Makers of vending machines, electric locks, camera mounts and small robots need a small 12 V DC gear motor with its output shaft off centre. They screw it to a bracket, fix a hub on the shaft with a set screw, solder on two leads, and reverse it by swapping them. They buy by the trade's 37 mm pattern, so ours must drop into brackets and hubs that already exist. It runs indoors in dry air at 0 to 50 °C, for long spells at light load, and is sometimes stalled for a few seconds.

It is a cheap product: between motors that fit, buyers choose on price. We plan 200,000 a year. We have presses, lathes, mills, grinders, moulding machines, coil winding and heat treatment, and buy from casters, forgers, gear cutters, powder-metal and rubber firms, extruders, platers and fastener stockists.

| Need | Target or limit |
|---|---|
| Bracket (given) | six M3 on a 31 mm circle, screws entering 3 mm; 12 H7 hole 7 mm off centre, midway between two screws; boss 6 to 6.5 mm high |
| Hub (given) | 6 mm shaft, at least 14 mm free; flat 12 mm long, 5.4 mm across |
| Body diameter (given) | 37 mm at most |
| Depth behind the bracket, with solder points | 65 mm at most |
| Mass | 180 g at most |
| No-load speed at 12 V | 850 to 1,100 rpm |
| Continuous load | 9.8 mN m at 700 rpm or more, within 0.3 A |
| Stall | 39 mN m or more, 1.5 A at most |
| Shaft load | 10 N sideways at the middle of the flat; 5 N along the shaft, either way |
| Running life | 400 hours |

# The design

**Two leads and a 7 mm offset**

Swapping two leads must reverse the motor. A brushless motor would need electronics that read the polarity, which a cheap product can't carry. I choose a brushed permanent-magnet motor. At this size about 6,000 rpm is comfortable, so an output near 960 rpm asks for 6.25 to 1.

One gear pair can't do it. Its centre distance would be the 7 mm offset, which at module 0.5 gives 28 teeth in all, and 6.25 to 1 would leave the pinion about four.

Two pairs are the real rival. A 12-tooth motor pinion can drive a wheel of 25, which reaches 15.9 mm from the motor axis and fits. The second pair must then give 3 to 1. With a 12-tooth pinion, only 1.0 mm is left between the tooth roots and the bore for a 3 mm pin, and I want 1.5 mm in pressed powder. Fourteen teeth give that, but then the output wheel needs 42, and its tips reach 17.9 mm from the motor axis, beyond the housing's inner wall at 17.4 mm. A larger first wheel eases this, but at 6.25 to 1 one of the wheels still runs within about 0.3 mm of a cast wall.

So I take three pairs: 12 to 25, 18 to 24 and 16 to 36. The output gear's tips reach 16.35 mm and clear the housing wall by 1 mm. The price is one more cluster gear and the friction of a third mesh.

Twelve teeth at 20 degrees would be undercut, so pinions are shifted out by 0.3 module and wheels in by as much, which keeps the centre distances standard. The motor pinion is topped to 7.0 mm so that the base plate's 7.1 mm hole passes over it. That leaves a contact ratio of 1.3, which is low but continuous.

**Holding the output shaft past the motor pinion**

The pinion's tips come within 3.5 mm of the output axis. A 6 mm shaft running down beside it in a bush would foul it. I neck the shaft to a 1.93 mm journal and run it in a 6 mm post of oiled sintered steel, pressed into the base plate. The post clears the pinion by 0.5 mm.

The front bush, also sintered, is itself the 12 mm boss: 11.98 mm outside, 12 mm long, with 5.5 mm pressed into the housing and 6.5 mm standing out. A cast boss with a small bush inside would be one more fit to hold.

With 10 N at the middle of the flat, the lever to the bush is 9.5 mm. The clip groove, 5 mm across, sees 95 N mm / 12.3 mm³ = 8 MPa. If the bush reacts at its middle, the journal carries 10 × 15.5 / 18.2 = 8.5 N. That is 8.5 × 2.2 / 0.71 = 26 MPa at its shoulder. At stall the gear's tooth force can add 6.0 N there, which makes about 45 MPa. Even trebled by the sharp corner it is 135 MPa, and C45 bears about 250 MPa in lasting bending.

The two bushes sit in different pieces, so alignment matters. The base plate centres the housing with 0.05 mm play, and the first gear pin runs on into a reamed pocket of the housing as a dowel, with 0.03 mm. I estimate 0.04 mm of offset. The shaft can tilt 0.03 mm in 12 mm, which is 0.045 mm at the journal, and half the journal's play adds 0.035 mm. It accepts about 0.08 mm.

A crescent clip stops the shaft inward. The output gear and a brass spacer stop it outward, with 0.3 mm of play. On the spacer's 21 mm² face 5 N is 0.24 MPa, and a 0.7 mm clip in a groove 0.5 mm deep holds far more than that.

**A cage that closes from the front**

The gears sit between two steel plates held apart by three brass pillars. Clusters turn on hardened 3 × 22 mm pins, and brass spacers set their heights. The short spacer is 2.8 mm because the first wheel passes over the motor screw heads, which are 2.4 mm high.

M2 screws pull the housing onto the top plate and pillars, engaging 4.2 mm of thread. The top plate is notched so that a mounting screw may enter 10 mm before it nears the output gear. Beyond that it will hit it.

**The winding**

Each of three poles carries 450 turns of 0.14 mm wire. A mean turn is 35 mm, so a coil is 15.7 m long and about 17.6 ohms. Joined in delta, that is about 11.8 ohms between the carbons. I count on 40 µWb a pole: 2,700 conductors × 40 µWb / 2π = 17 mN m/A.

- Free running: at about 0.1 A the winding takes 1.2 V and the carbons about 0.4 V, which leaves 10.4 V for back-EMF. 10.4 / 0.017 = 612 rad/s, or 935 rpm at the output.
- At 9.8 mN m: about 0.2 A, which costs 2.4 V in the winding and at most 1 V at the carbons. 8.6 V / 0.017 = 506 rad/s, or about 770 rpm.
- Stall: (12 − 1) / 11.8 = 0.93 A cold. Warm, about 13 mN m reaches the pinion, and 13 × 6.25 × 0.86 = 70 mN m at the output. But in about half of the rotor's positions a carbon bridges two segments and shorts a coil. The other two then lie in parallel, 8.8 ohms, which draws 11 / 8.8 = 1.25 A, or 11 / 8.1 = 1.36 A at 0 °C. If the carbons took no voltage, it would be 12 / 8.1 = 1.48 A. With 0.16 mm wire the two coils would be 6.75 ohms, and 11 / 6.75 = 1.6 A is over the limit. The thinner wire costs about 50 rpm at 9.8 mN m. Under that load in 50 °C air the winding takes 2.9 V, the carbons 1 V and the fuse named below about 0.2 V: 7.9 / 0.017 = 465 rad/s, or about 710 rpm, which must be tested hot.

The flux is the uncertain figure. It needs a nearly radial magnetising field. A straight one would give about 34 µWb and, by the same sum, some 1,090 rpm, with almost nothing in hand below the limit.

At stall the output gear's teeth carry 70 / 9 = 7.8 N, a light load for steel 3.5 mm wide.

Each carbon is soldered into a phosphor bronze leaf that presses it on with about 0.2 N. One millimetre may wear, which I estimate at 500 hours. A ring varistor across the three segments takes the spark.

**Making 200,000 a year cheaply**

The housing is die-cast zinc. Turned from bar, most of the metal would become chips. In moulded plastic the bush's press seat would relax with heat. Casting asks for draft, so the outside is 37 mm only at its rear edge. The side walls are 0.9 to 1.0 mm, and the bush seat, dowel pocket, register and threads are machined.

The clusters are pressed and sintered, since a hob has no room to run out beside the larger wheel, and then hardened. The output gear is pressed and sintered too, and left soft. The motor pinion has free ends, so it is turned and hobbed in brass. The output shaft is turned, milled and ground. Pillars and spacers are turned.

Plates, can, core, segments, terminals and leaves are pressed from strip, which asks for bend radii and sensible webs. The base plate's rim and seats are finished afterwards. The rotor shaft is hardened, ground stainless rod of one diameter. End cap, insulators, commutator sleeve and clamp ring are moulded nylon. The magnet is a plain ferrite ring, glued because a press fit would crack it. Both motor bearings are sintered bronze. Screws, gear pins, clip, carbons, varistor and thrust washers are bought.

**Putting it together**

1. Build the rotor: core, insulators, sleeve, segments, varistor and clamp ring; then wind and solder.
2. Press the front bearing into the can, glue in the magnet and magnetise it.
3. Put in the rotor. Two pins through arc slots in the cap lift the brushes while the cap goes on. Fold four tabs of the can onto it.
4. Press on the pinion, with the shaft's rear end on an anvil through the cap's 2.5 mm hole.
5. Pass the base plate, with its pillars, pins and rear bush, over the pinion and screw it to the can.
6. Load spacers, gears and output shaft, grease them, and add top plate and housing. The clip goes on last.

**Against the brief**

- Bracket: met. Six M3 on 31 mm, 11.98 mm boss 7 mm off centre and 6.5 mm high, the top of its range, so the bush must be pressed in to the minus side of that height.
- Hub: met. 15.5 mm free, 14.75 mm of it past the clip groove; flat 12 mm long, 5.4 mm across.
- Diameter: 37.0 mm at the rear edge, met with nothing in hand, so the casting must be held to the minus side.
- Depth: met, 58.5 mm to the ends of the solder tags.
- Mass: met, 160 g.
- No-load speed, continuous load and stall torque: 935 rpm, 0.2 A at 770 rpm, and 70 mN m warm, by calculation; with the fuse about 710 rpm in 50 °C air; to be tested. Those last 10 rpm rest on an estimated flux, so 700 rpm isn't shown hot: the flux has to be measured, and turns and wire matched to it, before release.
- Stall current: not shown. It is 1.36 A at 0 °C, but nearer 1.48 A if the carbons take less than 1 V. The wire's tolerance and the fuse's resistance have to be worked in, and the winding changed if the sum passes 1.5 A.
- Shaft load: met on stress; bush wear to be tested.
- Life: to be tested.
- Cost: not costed; since buyers choose on price, it has to be worked out before release.

I accept some weak spots. The motor screws hold in only 2 mm of thread, and a longer screw would near the coils, which clear these by 1 mm. The housing wall is 0.63 mm round the register. There is no fan: 0.3 A puts 0.3² × 11.8 = 1.1 W into the winding, for an estimated 52 K rise. A stall puts up to 1.25² × 8.8 = 14 W into two coils' 4.3 g of copper, about 8 K a second. After running at 0.2 A in 50 °C air, five seconds take them from about 75 to 115 °C, which enamel bears, but a long stall burns it. That could start a fire in a jammed lock, so before release a resettable PTC fuse must go in series with one terminal. Tests must show that it carries the continuous load's 0.2 A at 50 °C and a few seconds' stall, yet trips before the enamel fails, even where a hot winding draws only 11 / (11.8 × 1.3) = 0.7 A. Protection in a long stall is missed as yet: the model has no fuse. Its type has to be worked out, and so has its place between a terminal and its brush, which are now welded together. Nothing seals out water. Worn carbons mean a new motor.

design.py (build123d, millimetres) builds the pieces and their assembly, and ends with product, the parts list, where each made piece names the folder of its shop programs. Its other words: bodies: what moves as one, the first standing still; joins: how the copies of a body hold; joints: a tree, each at 0 in the pose drawn; flexible: thin and springy; couples: gears, screws, belts and cables; cables: drawn only; order: each copy with the way it comes from, and how far; show: about six seconds of the product at work; stands: false if it is held, hung or bolted down; mounted: what a wall, door or bench holds; in_place: wound, tied or threaded where it sits; yearly: how many are made in a year; spec: the ratings, loads, sizes and flows of such a product.

FILE: design.py
"""12 V gear motor: a three-pole brushed motor and a 37 mm spur gearbox of 6.25 to 1, 935 rpm."""

from math import acos, atan2, cos, degrees, pi, radians, sin, tan

from build123d import *


# Z runs along the motor's axis from the can's front face; X points to the output shaft.
ROLL = -22
FLAT_ANGLE = 180 - ROLL
RUN, ROTOR_PLAY, GEAR_PLAY, OUTPUT_PLAY = 0.03, 0.5, 0.4, 0.3  # running clearance, and end play of each train member
PRESS, PRESS_FORMED = 0.02, 0.06  # interference in machined or sized seats, and in moulded or stamped ones

# Housing; its face has the trade pattern of 37 mm gearboxes: six M3 on 31, a 12 mm boss 7 off centre
HOUSING_D, HOUSING_L, HOUSING_DRAFT, HOUSING_EDGE = 37, 26.5, 0.6, 0.3
MOUNT_PCD, MOUNT_D, MOUNT_CSK, OFFSET = 31, 3, 3.4, 7
MOUNT_ANGLES, PILLAR_ANGLES = range(30, 360, 60), range(60, 360, 120)
CRESCENT_R, ISLAND_R, CRESCENT_DEPTH, CRESCENT_DRAFT = 12.5, 8.5, 0.8, 10
SCREW_D, SCREW_L, SCREW_HOLE, CBORE_D, CBORE_DEPTH = 2, 10, 2.4, 4.2, 2
ROOM_D, ROOM_DRAFT, FACE_T, REGISTER_D, REGISTER_DEPTH = 35.3, 1, 2.5, 35.7, 2.2
BOSS_D, BUSH_BOSS_D, BOSS_Z, BOSS_DRAFT, BOSS_FILLET = 5.4, 17, 21, 3, 0.4
REGISTER_PLAY, DOWEL_BOSS_D, DOWEL_Z, DOWEL_DEPTH = 0.05, 5, 20.4, 2.6  # the register centres the cage, and the first gear pin is its dowel

# Output; a 6 mm D shaft
BUSH_D, BUSH_L, BUSH_CHAMFER, BUSH_LAND = 11.98, 12, 0.5, 0.15  # the boss enters a 12 H7 hole
BUSH_SEAT = BUSH_D - 2 * PRESS
SHAFT_D, SHAFT_FREE, SHAFT_CHAMFER, FLAT_L, FLAT_ACROSS = 6, 15.5, 0.5, 12, 5.4
KNURL_D, JOURNAL_L, JOURNAL_BORE, JOURNAL_PLAY = 6.02, 4, 2, 0.07
JOURNAL_D = JOURNAL_BORE - JOURNAL_PLAY
GROOVE_D, GROOVE_W = 5, 0.75  # the groove of DIN 6799 size 5, which crescent rings share
CLIP_D, CLIP_T, CLIP_GAP, CLIP_TIP, CLIP_OFFSET = 6.8, 0.7, 4.8, 1.5, 0.25
CLIP_BORE = GROOVE_D - PRESS_FORMED
REAR_BUSH_D, REAR_BUSH_L = 6, 10.6
COLLAR_D, COLLAR_BORE = 8, 6.1

# Gear cage
BASE_D, BASE_T, TOP_D, TOP_T = REGISTER_D - REGISTER_PLAY, 2, 34.2, 1.5
NOTCH_W, TOP_SCREW_HOLE, TOP_PIN_HOLE, TOP_SHAFT_HOLE = 4, 2.2, 3.1, 8.6
PILLAR_D, RIVET_D, RIVET_KNURL, RIVET_HEAD, RIVET_TAIL = 3.2, 2.3, 2.34, 3.3, 0.45  # the tail fills the countersink and the knurl
PILLAR_THREAD, PILLAR_DRILL, PILLAR_DRILLED = 5.5, 1.6, 7
PIN_D, PIN_L, PIN_BORE, PIN_CHAMFER = 3, 22, 3.05, 0.3
SPACER_D, SPACER_BORE, SHORT_SPACER, LONG_SPACER = 4.5, 3.1, 2.8, 6.5
MOTOR_SCREW_D, MOTOR_SCREW_L, MOTOR_SCREW_HOLE, MOTOR_PCD = 3, 4, 3.4, 17  # 2 mm engage, and a longer screw would touch the coils

# Gears: 25/12 x 24/18 x 36/16 = 6.25; pinions are shifted out, wheels in
MODULE, PRESSURE_ANGLE, SHIFT, THINNING = 0.5, 20, 0.3, 0.05
PINIONS, WHEELS = (12, 18, 16), (25, 24, 36)
PINION_W, WHEEL_W, CLUSTER_L, OUTPUT_W, PINION_Z, FIRST_ANGLE = 4, 2.5, 7, 3.5, 3.9, 140
PINION_D = 7  # topped to the size of the can's nose, so that it passes through the base plate

# Stator
CAN_D, CAN_L, CAN_T, CAN_R = 33, 22, 1, 2
NOSE_D, NOSE_H, NOSE_R, NOSE_HOLE, NOSE_SEAT, THREAD_COLLAR = 7, 3.2, 0.3, 3, 7.1, 1
TAB_W, TAB_FOLD, TAB_ANGLES = 2, 1, range(45, 360, 90)
MAGNET_D, MAGNET_BORE, MAGNET_L = 30.8, 23.8, 13
BEARING_D, BEARING_L, BEARING_CHAMFER = 5, 3, 0.3
CAP_RIM, CAP_FLOOR, CAP_NOTCH_W, CAP_NOTCH_R, NOTCH_DRAFT = 2.5, 2, 3, 14.1, 3
SPIGOT_D, SPIGOT_BORE, SPIGOT_L, CAP_DRAFT = 30.95, 27.8, 3.5, 1
CAP_BOSS_D, CAP_BOSS_FLOOR, RIB_W, RIB_H, CAP_FILLET = 8, 1.2, 1.2, 3, 0.5
ANVIL_HOLE = 2.5  # lets an anvil back the shaft while the pinion is pressed on
LIFT_R, LIFT_W, LIFT_ANGLE, LIFT_ARC = 6.5, 1.6, 125, 55  # slots for the two pins that lift the brushes
TERMINAL_R, TERMINAL_T, TERMINAL_W, TERMINAL_L, EYE_D = 12, 0.5, 3.4, 7.5, 1.7
TERMINAL_HEAD_W, TERMINAL_HEAD_L, TERMINAL_GRIP, LUG_W, LUG_L = 4.6, 3.5, 0.08, 0.5, 0.6
BRUSH_T, BRUSH_W, BRUSH_R, BRUSH_ROOT, BRUSH_TIP, BRUSH_FREE = 0.15, 2, 0.4, 1.5, 7, 10
CARBON_W, CARBON_H, TENON_W, TENON_H = 1.8, 2, 1, 0.6  # 1 mm of the carbon may wear

# Rotor
AXLE_D, AXLE_CHAMFER = 2 - RUN, 0.1
AXLE_SEAT = AXLE_D - PRESS
CORE_D, CORE_L, CORE_HUB, TOOTH_W, POLE_ANGLES = 23, 7, 7, 3.4, range(0, 360, 120)
SHOE_X, SHOE_Y, SHOE_ARC, SHOE_TIP = 9.3, 4.4, 50, 0.8
INSULATOR_T, INSULATOR_LAP, INSULATOR_HUB_D, INSULATOR_HUB_L = 0.8, 0.3, 4, 0.8
SKIRT_R, SKIRT_L, SKIRT_PLAY = 4.4, 1.5, 0.05
COIL_X, COIL_R, COIL_BUILD, COIL_TURNS, COIL_WIRE = 4.2, 9.9, 3.1, 450, 0.14  # 17.6 ohms a coil, 11.8 between the carbons
SLEEVE_D, SLEEVE_L, SLEEVE_FLANGE_D, SLEEVE_FLANGE_T = 3.8, 6, 6, 1.2
SEGMENT_T, SEGMENT_L, SEGMENT_ARC, TANG_W, TANG_R, TANG_BEND = 0.35, 4.6, 102, 1, 5.2, 0.35
TANG_ANGLE, TANG_NOTCH, KEY_R, KEY, KEY_PLAY = 60, 1.3, 2.3, 1, 0.2
VARISTOR_D, VARISTOR_BORE, VARISTOR_T, CLAMP_D, CLAMP_T = 8, 5.4, 0.8, 6.5, 0.8
ROTOR_SPACER_D, ROTOR_SPACER_BORE, ROTOR_SPACER_L = 3.5, 2.05, 4.2
WASHER_D, WASHER_BORE, WASHER_T = 4, 2.1, 0.3  # smaller than the commutator, so that the carbons pass

# Places along the axis
FIRST_Z, SECOND_Z = BASE_T + SHORT_SPACER, BASE_T + LONG_SPACER
TOP_Z = BASE_T + SHORT_SPACER + CLUSTER_L + LONG_SPACER + GEAR_PLAY
SHOULDER_Z = SECOND_Z + WHEEL_W
OUTPUT_Z = SECOND_Z + CLUSTER_L - OUTPUT_W
COLLAR_Z = OUTPUT_Z + OUTPUT_W
COLLAR_L = BOSS_Z - OUTPUT_PLAY - COLLAR_Z
GROOVE_Z = BOSS_Z + BUSH_L
TIP_Z = GROOVE_Z + SHAFT_FREE
FRONT_BEARING_Z = NOSE_H - CAN_T - BEARING_L
FRONT_WASHER_Z = FRONT_BEARING_Z - ROTOR_PLAY / 2 - WASHER_T
CORE_Z = FRONT_WASHER_Z - ROTOR_SPACER_L - INSULATOR_HUB_L - INSULATOR_T - CORE_L / 2
SLEEVE_Z = CORE_Z - CORE_L / 2 - INSULATOR_T - INSULATOR_HUB_L
TANG_Z = SLEEVE_Z - SLEEVE_FLANGE_T
REAR_WASHER_Z = SLEEVE_Z - SLEEVE_L - WASHER_T
REAR_BEARING_Z = REAR_WASHER_Z - ROTOR_PLAY / 2 - BEARING_L
AXLE_Z = REAR_BEARING_Z + ROTOR_PLAY
AXLE_L = PINION_Z + PINION_W - AXLE_Z
CAP_BACK = -CAN_L - CAP_RIM
FLOOR_Z = CAP_BACK + CAP_FLOOR
LEDGE_Z = -CAN_L + TAB_FOLD + CAN_T
BRUSH_Z = TANG_Z - (SEGMENT_T + VARISTOR_T + CLAMP_T + SEGMENT_L) / 2
COMMUTATOR_R = SLEEVE_D / 2 + SEGMENT_T
LEAF_Y = COMMUTATOR_R + CARBON_H

UP = (Align.CENTER, Align.CENTER, Align.MIN)
DOWN = (Align.CENTER, Align.CENTER, Align.MAX)
OUTWARD = (Align.MIN, Align.CENTER, Align.MIN)


def polar(radius, angle):
    return Vector(radius, 0).rotate(Axis.Z, angle)


def heading(vector):
    return degrees(atan2(vector.Y, vector.X))


# Places across the axis: the second pin lies at its centre distances from the first pin and the output
CENTRES = [MODULE * (pinion + wheel) / 2 for pinion, wheel in zip(PINIONS, WHEELS)]
OUTPUT, FIRST = Vector(OFFSET, 0), polar(CENTRES[0], FIRST_ANGLE)
SPAN = FIRST - OUTPUT
SPREAD = degrees(acos((SPAN.length**2 + CENTRES[2] ** 2 - CENTRES[1] ** 2) / (2 * SPAN.length * CENTRES[2])))
SECOND = OUTPUT + polar(CENTRES[2], heading(SPAN) + SPREAD)
MOUNTS = [polar(MOUNT_PCD / 2, angle) for angle in MOUNT_ANGLES]
PILLARS = [polar(MOUNT_PCD / 2, angle) for angle in PILLAR_ANGLES]
MOTOR_SCREWS = [polar(MOTOR_PCD / 2, angle) for angle in (90, 270)]

# Each gear is turned so that a gap faces its driver's tooth
PHASES = [0]
for pinion, wheel, line in zip(PINIONS, WHEELS, (FIRST, SECOND - FIRST, OUTPUT - SECOND)):
    PHASES.append(heading(line) + 180 - 180 / wheel + (heading(line) - PHASES[-1]) * pinion / wheel)


def tip_diameter(teeth, shift):
    return MODULE * (teeth + 2 + 2 * shift)


def gear_outline(teeth, shift, topped=None):
    """Involute spur teeth with round roots, of full height or topped to a diameter; the first tooth lies on X."""
    alpha = radians(PRESSURE_ANGLE)
    base, full = MODULE * teeth / 2 * cos(alpha), tip_diameter(teeth, shift) / 2
    root, foot = full - 2.25 * MODULE, full - 2 * MODULE
    start, tip = max(base, foot), topped / 2 if topped else full

    def flank(radius, side):
        roll = acos(min(base / radius, 1))
        half = (pi / 2 + 2 * shift * tan(alpha) - THINNING / MODULE) / teeth + tan(alpha) - alpha - tan(roll) + roll
        return polar(radius, side * degrees(half))

    with BuildLine() as tooth:
        for side in (1, -1):
            ThreePointArc(flank(start, side), flank((2 * start + tip) / 3, side), flank(tip, side))
            if start > foot:
                Line(flank(foot, side), flank(start, side))
        ThreePointArc(flank(tip, -1), (tip, 0), flank(tip, 1))
        ThreePointArc(flank(foot, 1), polar(root, 180 / teeth), flank(foot, -1).rotate(Axis.Z, 360 / teeth))
    return Face(Wire([edge.rotate(Axis.Z, 360 * k / teeth) for k in range(teeth) for edge in tooth.edges()]))


def pole_outline(lap):
    """Hub and three anchor-shaped poles; lap is how far the outline stands into the slots."""
    rim, stem = CORE_D / 2 - lap, TOOTH_W / 2 + lap
    tip = polar(rim, SHOE_ARC)
    with BuildSketch() as pole:
        with BuildLine():
            Polyline((0, 0), (0, stem), (SHOE_X - lap, stem), (SHOE_X - lap, SHOE_Y), polar(rim - SHOE_TIP, SHOE_ARC), tip)
            CenterArc((0, 0), rim, 0, SHOE_ARC)
            Line((rim, 0), (0, 0))
        make_face()
        mirror(about=Plane.XZ)
    with BuildSketch() as outline:
        Circle(CORE_HUB / 2 + lap)
        for angle in POLE_ANGLES:
            add(pole.sketch, rotation=angle)
    return outline.sketch


def rod(diameter, length, edge):
    with BuildPart() as part:
        Cylinder(diameter / 2, length, align=UP)
        chamfer(part.edges().filter_by(GeomType.CIRCLE), edge)
    return part.part


def ring(outside, bore, length, edge=0):
    with BuildPart() as part:
        Cylinder(outside / 2, length, align=UP)
        if edge:
            chamfer(part.edges().filter_by(GeomType.CIRCLE), edge)
        Hole(bore / 2)
    return part.part


def bush(outside, bore, length, edge):
    """A sintered bush; its chamfers end in a land, which spares the punches a feather edge."""
    with BuildPart() as part:
        add(ring(outside - 2 * BUSH_LAND, bore, length, edge))
        with Locations((0, 0, edge)):
            add(ring(outside, bore, length - 2 * edge))
    return part.part


def housing_room():
    """The hollow of the housing, between its bosses."""
    ceiling = HOUSING_L - FACE_T
    with BuildPart() as room:
        with BuildSketch():
            Circle(ROOM_D / 2)
        extrude(amount=ceiling, taper=ROOM_DRAFT)
        for angles, foot in ((MOUNT_ANGLES, BOSS_Z), (PILLAR_ANGLES, TOP_Z + TOP_T)):
            for angle in angles:
                with BuildSketch(Plane.XY.offset(ceiling)):
                    with Locations(polar(MOUNT_PCD / 2 + BOSS_D / 2, angle)):
                        SlotCenterToCenter(BOSS_D, BOSS_D, rotation=angle)
                extrude(amount=foot - ceiling, taper=BOSS_DRAFT, mode=Mode.SUBTRACT)
        for place, diameter, foot in ((OUTPUT, BUSH_BOSS_D, BOSS_Z), (FIRST, DOWEL_BOSS_D, DOWEL_Z)):
            with BuildSketch(Plane.XY.offset(ceiling)):
                with Locations(place):
                    Circle(diameter / 2)
            extrude(amount=foot - ceiling, taper=BOSS_DRAFT, mode=Mode.SUBTRACT)
        fillet(room.edges().group_by(Axis.Z)[-1], BOSS_FILLET)
    return room.part


def housing_body():
    """The housing without its holes and register."""
    slope = CRESCENT_DEPTH * tan(radians(CRESCENT_DRAFT))
    with BuildPart() as crescent:
        with Locations((0, 0, HOUSING_L)):
            Cone(CRESCENT_R - slope, CRESCENT_R, CRESCENT_DEPTH, align=DOWN)
            with Locations(OUTPUT):
                Cone(ISLAND_R + slope, ISLAND_R, CRESCENT_DEPTH, align=DOWN, mode=Mode.SUBTRACT)
    with BuildPart() as body:
        Cone(HOUSING_D / 2, HOUSING_D / 2 - HOUSING_L * tan(radians(HOUSING_DRAFT)), HOUSING_L, align=UP)
        chamfer(body.edges().sort_by(Axis.Z)[-1], HOUSING_EDGE)
        add([housing_room(), crescent.part], mode=Mode.SUBTRACT)
    return body.part


def make_housing():
    with BuildPart() as housing:
        add(housing_body())
        Cylinder(REGISTER_D / 2, REGISTER_DEPTH, align=UP, mode=Mode.SUBTRACT)
        with Locations((FIRST.X, FIRST.Y, DOWEL_Z)):
            Cylinder((PIN_D + RUN) / 2, DOWEL_DEPTH, align=UP, mode=Mode.SUBTRACT)
        with Locations((0, 0, HOUSING_L)):
            with Locations(OUTPUT):
                Hole(BUSH_SEAT / 2, HOUSING_L - BOSS_Z)
            with Locations(*MOUNTS):
                CounterSinkHole(MOUNT_D / 2, MOUNT_CSK / 2, HOUSING_L - BOSS_Z, 90)
            with Locations(*PILLARS):
                CounterBoreHole(SCREW_HOLE / 2, CBORE_D / 2, CBORE_DEPTH, HOUSING_L - TOP_Z)
    return housing.part


def make_output_bush():
    return bush(BUSH_D, SHAFT_D, BUSH_L, BUSH_CHAMFER)


def make_output_shaft():
    radius = (SHAFT_D - RUN) / 2
    with BuildPart() as shaft:
        with Locations((0, 0, SHOULDER_Z)):
            Cylinder(JOURNAL_D / 2, JOURNAL_L, align=DOWN)
            Cylinder(KNURL_D / 2, COLLAR_Z - SHOULDER_Z, align=UP)  # knurled for the output gear
            Cylinder(radius, TIP_Z - SHOULDER_Z, align=UP)
        rims = shaft.edges().filter_by(GeomType.CIRCLE).group_by(Axis.Z)
        chamfer(rims[-1], SHAFT_CHAMFER)
        chamfer([rims[0][0], rims[1].sort_by(SortBy.RADIUS)[-1]], BEARING_CHAMFER)
        with Locations((0, 0, GROOVE_Z)):
            add(ring(CLIP_D, GROOVE_D, GROOVE_W), mode=Mode.SUBTRACT)
        with Locations((FLAT_ACROSS - radius, 0, TIP_Z)):
            Box(SHAFT_D, SHAFT_D, FLAT_L, align=(Align.MIN, Align.CENTER, Align.MAX), mode=Mode.SUBTRACT)
    return shaft.part


def crescent_ring():
    """It tapers to its jaws, so that it bends evenly as they spring over the groove."""
    with BuildPart() as clip:
        with BuildSketch():
            with Locations((-CLIP_OFFSET, 0)):
                Circle(CLIP_D / 2)
            Circle(CLIP_BORE / 2, mode=Mode.SUBTRACT)
            Rectangle(CLIP_D, CLIP_GAP, align=(Align.MIN, Align.CENTER), mode=Mode.SUBTRACT)
            split(bisect_by=Plane.YZ.offset(CLIP_TIP), keep=Keep.BOTTOM)
        extrude(amount=CLIP_T)
    return clip.part


def make_output_spacer():
    return ring(COLLAR_D, COLLAR_BORE, COLLAR_L)


def make_short_spacer():
    return ring(SPACER_D, SPACER_BORE, SHORT_SPACER)


def make_long_spacer():
    return ring(SPACER_D, SPACER_BORE, LONG_SPACER)


def make_rear_bush():
    with BuildPart() as post:
        Cylinder((BEARING_D + PRESS) / 2, BASE_T, align=UP)
        with Locations((0, 0, BASE_T)):
            Cylinder(REAR_BUSH_D / 2, REAR_BUSH_L - BASE_T, align=UP)
        Hole(JOURNAL_BORE / 2)
    return post.part


def make_pinion():
    with BuildPart() as pinion:
        extrude(gear_outline(PINIONS[0], SHIFT, PINION_D), PINION_W, dir=(0, 0, 1))
        Hole(AXLE_SEAT / 2)
    return pinion.part


def cluster(stage):
    with BuildPart() as gear:
        extrude(gear_outline(WHEELS[stage], -SHIFT), WHEEL_W, dir=(0, 0, 1))
        extrude(gear_outline(PINIONS[stage + 1], SHIFT), CLUSTER_L, dir=(0, 0, 1))
        Hole(PIN_BORE / 2)
    return gear.part


def make_first_cluster():
    return cluster(0)


def make_second_cluster():
    return cluster(1)


def make_output_gear():
    with BuildPart() as gear:
        extrude(gear_outline(WHEELS[2], -SHIFT), OUTPUT_W, dir=(0, 0, 1))
        Hole(SHAFT_D / 2)
    return gear.part


def make_base_plate():
    with BuildPart() as plate:
        Cylinder(BASE_D / 2, BASE_T, align=UP)
        with Locations(OUTPUT):
            Hole(BEARING_D / 2)
        with Locations(FIRST, SECOND):
            Hole((PIN_D - PRESS) / 2)
        with Locations(*MOTOR_SCREWS):
            Hole(MOTOR_SCREW_HOLE / 2)
        with Locations(Rot(180, 0, 0)):
            CounterSinkHole(NOSE_SEAT / 2, NOSE_SEAT / 2 + NOSE_R, BASE_T, 90)
        with Locations(*[Location(place, (180, 0, 0)) for place in PILLARS]):
            CounterSinkHole(RIVET_D / 2, RIVET_HEAD / 2, BASE_T, 90)
    return plate.part


def make_top_plate():
    """Six notches clear the mounting screws, which may enter 10 mm before they near a gear."""
    with BuildPart() as plate:
        with BuildSketch():
            Circle(TOP_D / 2)
            with PolarLocations(MOUNT_PCD / 2 + NOTCH_W / 2, len(MOUNTS), MOUNT_ANGLES[0]):
                SlotCenterToCenter(NOTCH_W, NOTCH_W, mode=Mode.SUBTRACT)
        extrude(amount=TOP_T)
        with Locations(OUTPUT):
            Hole(TOP_SHAFT_HOLE / 2)
        with Locations(FIRST, SECOND):
            Hole(TOP_PIN_HOLE / 2)
        with Locations(*PILLARS):
            Hole(TOP_SCREW_HOLE / 2)
    return plate.part


def make_pillar(riveted=True):
    # The top plate bears on a flat end, for a spigot would leave no wall round the thread
    head = (RIVET_HEAD - RIVET_D) / 2
    with BuildPart() as pillar:
        with Locations((0, 0, BASE_T)):
            Cylinder(PILLAR_D / 2, TOP_Z - BASE_T, align=UP)
            Cylinder(RIVET_KNURL / 2, BASE_T, align=DOWN)  # knurled against the screw's torque
        if riveted:
            Cone(RIVET_HEAD / 2, RIVET_D / 2, head, align=UP)
        else:
            Cylinder((RIVET_D - RUN) / 2, RIVET_TAIL, align=DOWN)
        with Locations((0, 0, TOP_Z)):
            Hole(SCREW_D / 2, PILLAR_THREAD)
            Hole(PILLAR_DRILL / 2, PILLAR_DRILLED)
    return pillar.part


def can_form(inset, stock=0):
    """The can's outside (inset 0) or its inside (inset one wall), as a solid; stock narrows the bearing's seat."""
    wall, nose = CAN_D / 2 - inset, (NOSE_D - stock) / 2 - inset
    with BuildPart() as form:
        with BuildSketch(Plane.XZ) as section:
            with BuildLine():
                Polyline((0, -CAN_L), (wall, -CAN_L), (wall, -inset), (nose, -inset), (nose, NOSE_H - inset), (0, NOSE_H - inset), close=True)
            make_face()
            for corner, radius in (((wall, -inset), CAN_R - inset), ((nose, -inset), NOSE_R + inset), ((nose, NOSE_H - inset), NOSE_R + CAN_T - inset)):
                fillet(section.vertices().sort_by_distance(corner)[0], radius)
        revolve(axis=Axis.Z)
    return form.part


def make_can(folded=True):
    with BuildPart() as can:
        add(can_form(0))
        add(can_form(CAN_T), mode=Mode.SUBTRACT)
        Hole(NOSE_HOLE / 2)
        with Locations(*MOTOR_SCREWS):
            Cylinder((MOTOR_SCREW_D + CAN_T) / 2, CAN_T + THREAD_COLLAR, align=DOWN)
            Hole(MOTOR_SCREW_D / 2)
        if folded:  # four tabs of the rim lie on the cap's ledges
            with Locations((0, 0, -CAN_L)), PolarLocations(CAN_D / 2 - CAN_T, len(TAB_ANGLES), TAB_ANGLES[0]):
                Box(3 * CAN_T, TAB_W, TAB_FOLD, align=UP, mode=Mode.SUBTRACT)
                with Locations(((CAN_T / 2 - TAB_FOLD) / 2, 0, TAB_FOLD)):
                    Box(TAB_FOLD + CAN_T / 2, TAB_W, CAN_T, align=UP)
    return can.part


def make_magnet():
    """Two poles, magnetised in line with the brushes' contact points."""
    return ring(MAGNET_D, MAGNET_BORE, MAGNET_L, BEARING_CHAMFER)


def make_bearing():
    return ring(BEARING_D + PRESS, AXLE_D + RUN, BEARING_L, BEARING_CHAMFER)


def cap_notches():
    with BuildPart() as notches:
        with BuildSketch(Plane.XY.offset(CAP_BACK)):
            with PolarLocations(CAP_NOTCH_R, len(TAB_ANGLES), TAB_ANGLES[0]):
                Rectangle(2 * CAP_NOTCH_W, CAP_NOTCH_W, align=(Align.MIN, Align.CENTER))
        extrude(amount=LEDGE_Z - CAP_BACK, taper=NOTCH_DRAFT)
    return notches.part


def make_end_cap():
    with BuildPart() as cap:
        with Locations((0, 0, CAP_BACK)):
            Cylinder(CAN_D / 2, CAP_RIM, align=UP)
            Cylinder(CAP_BOSS_D / 2, CAP_BACK - REAR_BEARING_Z + CAP_BOSS_FLOOR, align=DOWN)
        fillet(cap.edges().sort_by(Axis.Z)[0], CAP_BOSS_FLOOR / 2)
        with BuildSketch(Plane.XY.offset(-CAN_L)):
            Circle(SPIGOT_D / 2)
        extrude(amount=SPIGOT_L, taper=CAP_DRAFT)
        with BuildSketch(Plane.XY.offset(FLOOR_Z)):
            Circle(SPIGOT_BORE / 2)
        extrude(amount=SPIGOT_L - CAN_L - FLOOR_Z, taper=-CAP_DRAFT, mode=Mode.SUBTRACT)
        fillet(cap.edges().filter_by_position(Axis.Z, FLOOR_Z - RUN, FLOOR_Z + RUN), CAP_FILLET)
        with BuildSketch(Plane.XY.offset(FLOOR_Z)):  # ribs behind the terminals, pads behind the notches
            with PolarLocations(TERMINAL_R + TERMINAL_T / 2, 2):
                Rectangle(CAP_FLOOR, RIB_W, align=(Align.MIN, Align.CENTER))
            with PolarLocations(CAP_NOTCH_R - RIB_W, len(TAB_ANGLES), TAB_ANGLES[0]):
                Rectangle(CAP_FLOOR, CAP_NOTCH_W + 2 * RIB_W, align=(Align.MIN, Align.CENTER))
        extrude(amount=RIB_H)
        add(cap_notches(), mode=Mode.SUBTRACT)
        with BuildSketch(Plane.XY.offset(CAP_BACK)):
            for turn in (0, 180):
                SlotArc(CenterArc((0, 0), LIFT_R, LIFT_ANGLE + turn, LIFT_ARC, mode=Mode.PRIVATE), LIFT_W)
        extrude(amount=CAP_FLOOR, mode=Mode.SUBTRACT)
        with Locations((0, 0, FLOOR_Z)):
            CounterBoreHole(ANVIL_HOLE / 2, (BEARING_D + PRESS - PRESS_FORMED) / 2, FLOOR_Z - REAR_BEARING_Z)
            with PolarLocations(TERMINAL_R, 2):
                Box(TERMINAL_T, TERMINAL_W - TERMINAL_GRIP, CAP_FLOOR, align=DOWN, mode=Mode.SUBTRACT)
    return cap.part


def make_terminal(staked=True):
    """Lies flat: its shoulders on X, the solder eye toward -Y."""
    eye = CAP_FLOOR + TERMINAL_L - TERMINAL_W / 2
    with BuildPart() as terminal:
        with BuildSketch() as outline:
            Rectangle(TERMINAL_HEAD_W, TERMINAL_HEAD_L, align=(Align.CENTER, Align.MIN))
            fillet(outline.vertices().group_by(Axis.Y)[-1], TERMINAL_T)
            Rectangle(TERMINAL_W, eye, align=(Align.CENTER, Align.MAX))
            with Locations((0, -eye)):
                Circle(TERMINAL_W / 2)
                Circle(EYE_D / 2, mode=Mode.SUBTRACT)
            if staked:  # a lug is pushed up from each edge against the cap's back
                with Locations((0, -CAP_FLOOR)):
                    Rectangle(TERMINAL_W + 2 * LUG_W, LUG_L, align=(Align.CENTER, Align.MAX))
                with Locations((0, -CAP_FLOOR - 2 * LUG_L)), GridLocations(TERMINAL_W, 0, 2, 1):
                    Rectangle(LUG_W, 2 * LUG_L, mode=Mode.SUBTRACT)
        extrude(amount=TERMINAL_T)
    return terminal.part


def make_brush():
    """A leaf from the terminal, with a window for its carbon and a tail to lift it by; free, it is bent BRUSH_FREE degrees further."""
    with BuildPart() as brush:
        with BuildSketch() as section:
            for lift, mode in ((BRUSH_T, Mode.ADD), (0, Mode.SUBTRACT)):
                corner = (TERMINAL_R - TERMINAL_T / 2 - BRUSH_T + lift, LEAF_Y + lift)
                with BuildSketch(mode=mode) as side:
                    Polygon((-BRUSH_TIP, -BRUSH_ROOT), (corner[0], -BRUSH_ROOT), corner, (-BRUSH_TIP, corner[1]), align=None)
                    fillet(side.vertices().sort_by_distance(corner)[0], BRUSH_R + lift)
        extrude(section.sketch, BRUSH_W / 2, both=True)
        with Locations((0, LEAF_Y)):
            Box(TENON_W, TENON_H, TENON_W, mode=Mode.SUBTRACT)
    return brush.part


def carbon_block():
    """Its hollow face lies on the commutator, and its tenon stands in the leaf's window."""
    with BuildPart() as carbon:
        with Locations((0, LEAF_Y)):
            Box(CARBON_W, LEAF_Y, CARBON_W, align=(Align.CENTER, Align.MAX, Align.CENTER))
            Box(TENON_W, TENON_H, TENON_W, align=(Align.CENTER, Align.MIN, Align.CENTER))
        Hole(COMMUTATOR_R)
    return carbon.part


def make_rotor_shaft():
    return rod(AXLE_D, AXLE_L, AXLE_CHAMFER)


def make_rotor_spacer():
    return ring(ROTOR_SPACER_D, ROTOR_SPACER_BORE, ROTOR_SPACER_L)


def make_core():
    with BuildPart() as core:
        extrude(pole_outline(0), CORE_L / 2, both=True)
        Hole(AXLE_SEAT / 2)
    return core.part


def make_insulator():
    with BuildPart() as insulator:
        Cylinder(INSULATOR_HUB_D / 2, INSULATOR_T + INSULATOR_HUB_L, align=UP)
        extrude(pole_outline(INSULATOR_LAP), INSULATOR_T, dir=(0, 0, 1))
        with BuildSketch(Plane.XY.offset(-SKIRT_L)):  # three skirts reach into the slots and key it to the core
            Circle(SKIRT_R)
            add(pole_outline(SKIRT_PLAY), mode=Mode.SUBTRACT)
        extrude(amount=SKIRT_L + INSULATOR_T)
        with PolarLocations(0, len(POLE_ANGLES)):  # three pegs key the commutator to it
            Box(KEY_R + KEY, KEY, INSULATOR_T + INSULATOR_HUB_L, align=OUTWARD)
        with PolarLocations(KEY_R, len(POLE_ANGLES)):
            Box(KEY, KEY, INSULATOR_T + INSULATOR_HUB_L + KEY, align=OUTWARD)
        Hole((AXLE_D + RUN) / 2)
    return insulator.part


def make_coil():
    """The room that the wire fills, round the pole on X."""
    wide, long = TOOTH_W + 2 * INSULATOR_LAP, CORE_L + 2 * INSULATOR_T
    with BuildPart() as coil:
        with BuildSketch(Plane.YZ.offset(COIL_X)):
            RectangleRounded(wide + 2 * COIL_BUILD, long + 2 * COIL_BUILD, COIL_BUILD)
            Rectangle(wide, long, mode=Mode.SUBTRACT)
        extrude(amount=SHOE_X - INSULATOR_LAP - COIL_X)
        Cylinder(COIL_R, CAN_L, mode=Mode.INTERSECT)  # under the shoe
    return coil.part


def make_sleeve():
    with BuildPart() as sleeve:
        Cylinder(SLEEVE_FLANGE_D / 2, SLEEVE_FLANGE_T + SEGMENT_T, align=UP)
        with Locations((0, 0, SLEEVE_FLANGE_T)), PolarLocations(SLEEVE_D / 2, len(POLE_ANGLES), TANG_ANGLE):  # notches key the tangs
            Box(SLEEVE_D, TANG_NOTCH, SEGMENT_T, align=UP, mode=Mode.SUBTRACT)
        with PolarLocations(KEY_R - KEY_PLAY / 2, len(POLE_ANGLES)):  # and take the insulator's pegs
            Box(SLEEVE_D, KEY + KEY_PLAY, SLEEVE_L, align=OUTWARD, mode=Mode.SUBTRACT)
        Cylinder(SLEEVE_D / 2, SLEEVE_L, align=UP)
        Hole(AXLE_SEAT / 2)
    return sleeve.part


def segment_form(lift, arc=SEGMENT_ARC, reach=TANG_R, length=SEGMENT_L):
    """What lies beyond the segment's inner (lift 0) or outer (lift one thickness) face, over an arc about X."""
    with BuildPart() as form:
        with BuildSketch(Plane.XZ.rotated((0, 0, -arc / 2))) as section:
            corner = (SLEEVE_D / 2 + lift, lift)
            Polygon(corner, (reach, lift), (reach, length), (corner[0], length), align=None)
            fillet(section.vertices().sort_by_distance(corner)[0], TANG_BEND + SEGMENT_T - lift)
        revolve(axis=Axis.Z, revolution_arc=arc)
    return form.part


def make_segment():
    with BuildPart() as segment:
        add(segment_form(0))
        add(segment_form(SEGMENT_T), mode=Mode.SUBTRACT)
        with GridLocations(0, TANG_W + 2 * TANG_R, 1, 2):  # the flange is cut back to a tang
            Box(2 * TANG_R, 2 * TANG_R, TANG_BEND + SEGMENT_T, align=UP, mode=Mode.SUBTRACT)
    return segment.part


def make_clamp_ring():
    return ring(CLAMP_D, 2 * COMMUTATOR_R - 2 * PRESS, CLAMP_T)


def pan_screw(d, length, head_d, head_h):
    """ISO 7045, with its cross recess."""
    with BuildPart() as screw:
        Cylinder(head_d / 2, head_h, align=UP)
        fillet(screw.edges().sort_by(Axis.Z)[-1], head_h / 2)
        Cylinder(d / 2, length, align=DOWN)
        for turn in (0, 90):
            with BuildSketch(Plane.XZ.rotated((0, 0, turn))):
                Polygon((-d / 6, head_h / 4), (d / 6, head_h / 4), (head_d / 3.5, head_h), (-head_d / 3.5, head_h), align=None)
            extrude(amount=d / 8, both=True, mode=Mode.SUBTRACT)
    return screw.part


FRAME = Plane((0, 0, HOUSING_D / 2), x_dir=(0, cos(radians(ROLL)), sin(radians(ROLL))), z_dir=(1, 0, 0)).location
CENTRE = Vector()


def at(z=0, place=CENTRE, turn=0, back=False):
    """A place on the product: along the axis, across it, turned about it, and facing forward or back."""
    return FRAME * Pos(place.X, place.Y, z) * Rot(0, 0, turn) * Rot(180 * back, 0, 0)


def point(z=0, place=CENTRE):
    return list(at(z, place).position)


def way(angle):
    return list(at(0, polar(1, angle)).position - at().position)


if __name__ == "__main__":
    short_spacer, long_spacer, bearing, insulator = make_short_spacer(), make_long_spacer(), make_bearing(), make_insulator()
    pillar, coil, segment, terminal, brush = make_pillar(), make_coil(), make_segment(), make_terminal(), make_brush()
    housing_screw, motor_screw = pan_screw(SCREW_D, SCREW_L, 4, 1.6), pan_screw(MOTOR_SCREW_D, MOTOR_SCREW_L, 5.6, 2.4)
    pin, washer, carbon = rod(PIN_D, PIN_L, PIN_CHAMFER), ring(WASHER_D, WASHER_BORE, WASHER_T), carbon_block()
    upright = Plane.YZ.offset(TERMINAL_R - TERMINAL_T / 2).location
    assembly = Compound(children=[
        at() * make_housing(),  # Housing-1
        at(BOSS_Z, OUTPUT) * make_output_bush(),  # Output bush-1
        *[at(HOUSING_L - CBORE_DEPTH, place) * housing_screw for place in PILLARS],  # Housing screw
        at(0, OUTPUT, FLAT_ANGLE) * make_output_shaft(),  # Output shaft-1
        at(GROOVE_Z + (GROOVE_W - CLIP_T) / 2, OUTPUT, FLAT_ANGLE - 90) * crescent_ring(),  # Clip-1
        at(COLLAR_Z, OUTPUT) * make_output_spacer(),  # Output spacer-1
        at(OUTPUT_Z, OUTPUT, PHASES[3]) * make_output_gear(),  # Output gear-1
        at(SECOND_Z, SECOND, PHASES[2]) * make_second_cluster(),  # Second cluster-1
        at(FIRST_Z, FIRST, PHASES[1]) * make_first_cluster(),  # First cluster-1
        at(PINION_Z) * make_pinion(),  # Pinion-1
        at(TOP_Z) * make_top_plate(),  # Top plate-1
        at() * make_base_plate(),  # Base plate-1
        at(0, OUTPUT) * make_rear_bush(),  # Rear bush-1
        *[at(0, place) * pillar for place in PILLARS],  # Pillar
        *[at(0, place) * pin for place in (FIRST, SECOND)],  # Gear pin
        at(BASE_T, FIRST) * short_spacer,  # Short spacer-1
        at(SECOND_Z + CLUSTER_L + GEAR_PLAY / 2, SECOND) * short_spacer,  # Short spacer-2
        at(BASE_T, SECOND) * long_spacer,  # Long spacer-1
        at(FIRST_Z + CLUSTER_L + GEAR_PLAY / 2, FIRST) * long_spacer,  # Long spacer-2
        *[at(BASE_T, place) * motor_screw for place in MOTOR_SCREWS],  # Motor screw
        at() * make_can(),  # Can-1
        at(CORE_Z - MAGNET_L / 2) * make_magnet(),  # Magnet-1
        *[at(z) * bearing for z in (FRONT_BEARING_Z, REAR_BEARING_Z)],  # Bearing
        at() * make_end_cap(),  # End cap-1
        *[at(FLOOR_Z, turn=turn) * upright * terminal for turn in (0, 180)],  # Terminal
        *[at(BRUSH_Z, turn=turn) * brush for turn in (0, 180)],  # Brush
        *[at(BRUSH_Z, turn=turn) * carbon for turn in (0, 180)],  # Carbon
        at(AXLE_Z) * make_rotor_shaft(),  # Rotor shaft-1
        at(FRONT_WASHER_Z - ROTOR_SPACER_L) * make_rotor_spacer(),  # Rotor spacer-1
        at(CORE_Z) * make_core(),  # Core-1
        at(CORE_Z + CORE_L / 2) * insulator,  # Insulator-1
        at(CORE_Z - CORE_L / 2, back=True) * insulator,  # Insulator-2
        *[at(CORE_Z, turn=angle) * coil for angle in POLE_ANGLES],  # Coil
        at(SLEEVE_Z, back=True) * make_sleeve(),  # Sleeve-1
        *[at(TANG_Z, turn=angle + TANG_ANGLE, back=True) * segment for angle in POLE_ANGLES],  # Segment
        at(TANG_Z - SEGMENT_T, back=True) * ring(VARISTOR_D, VARISTOR_BORE, VARISTOR_T),  # Varistor-1
        at(TANG_Z - SEGMENT_T - VARISTOR_T, back=True) * make_clamp_ring(),  # Clamp ring-1
        *[at(z) * washer for z in (FRONT_WASHER_Z, REAR_WASHER_Z)],  # Thrust washer
    ])


def made(name, material, finish, **more):
    return {name: {"folder": name.lower().replace(" ", "_"), "material": material, "finish": finish, **more}}


def copies(name, count):
    return [f"{name}-{k + 1}" for k in range(count)]


def put(*names, side=1, travel=30):
    return {"put": list(names), "from": [side, 0, 0], "travel": travel}


def hinge(name, place):
    return {"name": name, "type": "hinge", "on": "frame", "moves": name, "at": point(0, place), "axis": [1, 0, 0]}


def lead(pole, side):
    """One end of a coil, led to the tang beside it and soldered there; the six ends close the delta."""
    start = Vector(COIL_X + COIL_WIRE, side * (TOOTH_W / 2 + INSULATOR_LAP)).rotate(Axis.Z, pole)
    end, across = polar(TANG_R - TANG_W / 2, pole + side * TANG_ANGLE), way(pole + side * 115)
    return {"d": COIL_WIRE, "finish": "copper", "through": [["rotor", point(TANG_Z + SEGMENT_T, start), across], ["rotor", point(TANG_Z + COIL_WIRE / 2, end), across]]}


SEGMENTS, COILS = copies("Segment", 3), copies("Coil", 3)

product = {
    "name": "37 mm DC gear motor, 12 V, 935 rpm",
    "yearly": 200000,
    "pieces": {
        **made("Housing", "zinc", "#b4b4b4 matt zinc"),
        **made("Output bush", "sintered steel", "#555555 steel"),
        **made("Output shaft", "steel C45", "steel"),
        **made("Output spacer", "brass C360", "brass"),
        **made("Output gear", "sintered steel", "steel"),
        **made("Second cluster", "sintered steel", "blackened steel"),
        **made("First cluster", "sintered steel", "steel"),
        **made("Pinion", "brass C360", "brass"),
        **made("Top plate", "steel DC01", "zinc steel"),
        **made("Base plate", "steel DC01", "zinc steel"),
        **made("Rear bush", "sintered steel", "steel"),
        **made("Pillar", "brass C260", "brass", set=True),
        **made("Short spacer", "brass C360", "brass"),
        **made("Long spacer", "brass C360", "brass"),
        **made("Can", "steel DC01", "zinc steel", set=True),
        **made("Magnet", "ceramic ferrite magnet", "dark grey"),  # isotropic, and magnetised once it is in the can
        **made("Bearing", "sintered bronze", "bronze"),
        **made("End cap", "PA6-GF30", "black plastic"),
        **made("Terminal", "brass C260", "brass", set=True),
        **made("Brush", "phosphor bronze", "bronze", flexible=True),
        **made("Rotor shaft", "stainless steel 420", "stainless steel"),
        **made("Rotor spacer", "brass C360", "brass"),
        **made("Core", "electrical steel M400-50A", "steel"),
        **made("Insulator", "PA6", "white plastic"),
        **made("Coil", "copper winding", "copper"),
        **made("Sleeve", "PA6-GF30", "black plastic"),
        **made("Segment", "copper", "copper"),
        **made("Clamp ring", "PA6-GF30", "black plastic"),
        "Clip": {"bought": f"crescent retaining ring for a {SHAFT_D} mm shaft, {GROOVE_D} x {CLIP_T}, hardened", "material": "spring steel", "finish": "blackened steel", "grams": 0.05, "flexible": True},
        "Varistor": {"bought": "ring varistor 8 x 5.4 x 0.8, three electrodes, 20 V", "material": "ceramic ZnO varistor", "finish": "dark grey", "grams": 0.1},
        "Carbon": {"bought": f"copper-graphite brush {CARBON_W} x {CARBON_W} x {CARBON_H}, with tinned tenon", "material": "copper graphite", "finish": "dark grey", "grams": 0.03},
        "Thrust washer": {"bought": f"nylon thrust washer {WASHER_BORE} x {WASHER_D} x {WASHER_T}", "material": "PA6", "finish": "white plastic", "grams": 0.003},
        "Gear pin": {"bought": f"hardened dowel pin {PIN_D} x {PIN_L}, ISO 8734", "material": "bearing steel 100Cr6", "finish": "steel", "grams": 1.2},
        "Housing screw": {"bought": f"ISO7045 M{SCREW_D}x{SCREW_L}", "finish": "blackened steel"},
        "Motor screw": {"bought": f"ISO7045 M{MOTOR_SCREW_D}x{MOTOR_SCREW_L}"},
    },
    "bodies": {
        "frame": ["Housing-1"],
        "rotor": ["Rotor shaft-1", "Core-1", *copies("Insulator", 2), *COILS, "Sleeve-1", *SEGMENTS, "Varistor-1", "Clamp ring-1",
                  "Rotor spacer-1", *copies("Thrust washer", 2), "Pinion-1"],
        "first": ["First cluster-1"],
        "second": ["Second cluster-1"],
        "output": ["Output shaft-1", "Output gear-1", "Output spacer-1", "Clip-1"],
    },
    "joins": [
        ["Output bush-1", "Housing-1", "press"],
        ["Output gear-1", "Output shaft-1", "press"],
        ["Clip-1", "Output shaft-1", "snap"],
        *[[name, "Base plate-1", "stake"] for name in copies("Pillar", 3)],
        *[[name, "Base plate-1", "press"] for name in ["Rear bush-1", *copies("Gear pin", 2)]],
        ["Magnet-1", "Can-1", "glue"],
        ["Bearing-1", "Can-1", "press"],
        ["Can-1", "End cap-1", "stake"],  # four tabs of the rim are folded onto the cap
        ["Bearing-2", "End cap-1", "press"],
        *[[name, "End cap-1", "stake"] for name in copies("Terminal", 2)],
        *[[f"Brush-{k}", f"Terminal-{k}", "weld"] for k in (1, 2)],  # spot-welded, so that soldering a lead can't loosen them
        *[[f"Carbon-{k}", f"Brush-{k}", "solder"] for k in (1, 2)],
        *[[name, "Rotor shaft-1", "press"] for name in ["Core-1", "Sleeve-1", "Pinion-1"]],
        *[[name, insulator, "glue"] for insulator in copies("Insulator", 2) for name in ["Core-1", *COILS]],
        *[["Clamp ring-1", name, "press"] for name in SEGMENTS],
        ["Clamp ring-1", "Varistor-1", "glue"],  # a drop of varnish locks the ring
        *[[f"Motor screw-{k}", "Can-1", "glue"] for k in (1, 2)],  # screwed in, with thread-locking compound
        *[[f"Housing screw-{k}", f"Pillar-{k}", "glue"] for k in (1, 2, 3)],  # likewise
        *[["Varistor-1", name, "solder"] for name in SEGMENTS],
    ],
    "joints": [hinge("rotor", CENTRE), hinge("first", FIRST), hinge("second", SECOND), hinge("output", OUTPUT)],
    "couples": [
        {"follows": "first", "drive": "rotor", "ratio": -PINIONS[0] / WHEELS[0], "between": ["First cluster-1", "Pinion-1"]},
        {"follows": "second", "drive": "first", "ratio": -PINIONS[1] / WHEELS[1], "between": ["Second cluster-1", "First cluster-1"]},
        {"follows": "output", "drive": "second", "ratio": -PINIONS[2] / WHEELS[2], "between": ["Output gear-1", "Second cluster-1"]},
    ],
    "cables": [lead(pole, side) for pole in POLE_ANGLES for side in (1, -1)],
    "order": [  # the gears are greased before the top plate goes on
        {"group": "rotor", "steps": [
            {"put": ["Rotor shaft-1"]}, put("Core-1"), put("Insulator-1"), put("Insulator-2", side=-1), put("Sleeve-1", side=-1),
            put(*SEGMENTS, side=-1), put("Varistor-1", side=-1), put("Clamp ring-1", side=-1), {"put": COILS, "in_place": "wound"},
            put("Rotor spacer-1"), put("Thrust washer-1"), put("Thrust washer-2", side=-1)]},
        *[{"group": f"contact {k}", "steps": [{"put": [f"Brush-{k}"]}, {"put": [f"Carbon-{k}"], "from": way(90 + 180 * k), "travel": 10}, put(f"Terminal-{k}", side=-1)]}
          for k in (1, 2)],
        {"group": "cap", "steps": [{"put": ["End cap-1"]}, put("Bearing-2"), put("@contact 1"), put("@contact 2")]},
        {"group": "cage", "steps": [{"put": ["Base plate-1"]}, put(*copies("Pillar", 3)), put("Rear bush-1"), put(*copies("Gear pin", 2))]},
        {"group": "output", "steps": [{"put": ["Output shaft-1"]}, put("Output gear-1", side=-1), put("Output spacer-1", travel=40)]},
        {"group": "cover", "steps": [{"put": ["Housing-1"]}, put("Output bush-1")]},
        {"put": ["Can-1"]},
        put("Bearing-1", side=-1),  # on a mandrel, which keeps its bore to size
        put("Magnet-1", side=-1), put("@rotor", side=-1, travel=40),
        put("@cap", side=-1),  # two pins, turned along the cap's slots, hold the brushes up by their tails
        put("Pinion-1"),  # the shaft's rear end stands on an anvil, through the cap's hole
        put("@cage"), put(*copies("Motor screw", 2)),
        put("Short spacer-1", "Long spacer-1"), put("First cluster-1"), put("Second cluster-1"), put("@output"),
        put("Short spacer-2", "Long spacer-2", travel=40), put("Top plate-1", travel=40), put("@cover", travel=55),
        put(*copies("Housing screw", 3), travel=40),
        {"put": ["Clip-1"], "from": way(FLAT_ANGLE + 90), "travel": 30},
    ],
    "show": [{"move": {"rotor": 4500}, "seconds": 4, "steady": True}, {"move": {"rotor": 2250}, "seconds": 2, "steady": True}],
    "stands": False,
    "mounted": ["Housing-1"],
    "spec": {
        "size": [TIP_Z - CAP_BACK + TERMINAL_L, HOUSING_D, HOUSING_D],
        "grams": 160,
        "volts": 12,
        "watts": 3.6,
        "mates": [["Housing-1", f"PCD {MOUNT_PCD}"], ["Housing-1", "M3"], ["Output shaft-1", "D shaft 6"]],
        "work": [{"drive": "rotor", "by": "motor", "out": "output", "travel": 57.6, "newtons": 39, "rated": 13},  # N mm at stall, for seconds: the least at the output, and the rotor's
                 {"drive": "rotor", "by": "motor", "out": "output", "travel": 57.6, "newtons": 9.8, "rated": 3.5}],  # the same in steady running, within 0.3 A
        "loads": [{"joint": "output", "newton_metres": 0.07}, {"on": "Output shaft-1", "newtons": 10, "way": [0, 0, -1], "at": point(TIP_Z - FLAT_L / 2, OUTPUT)}],
    },
}
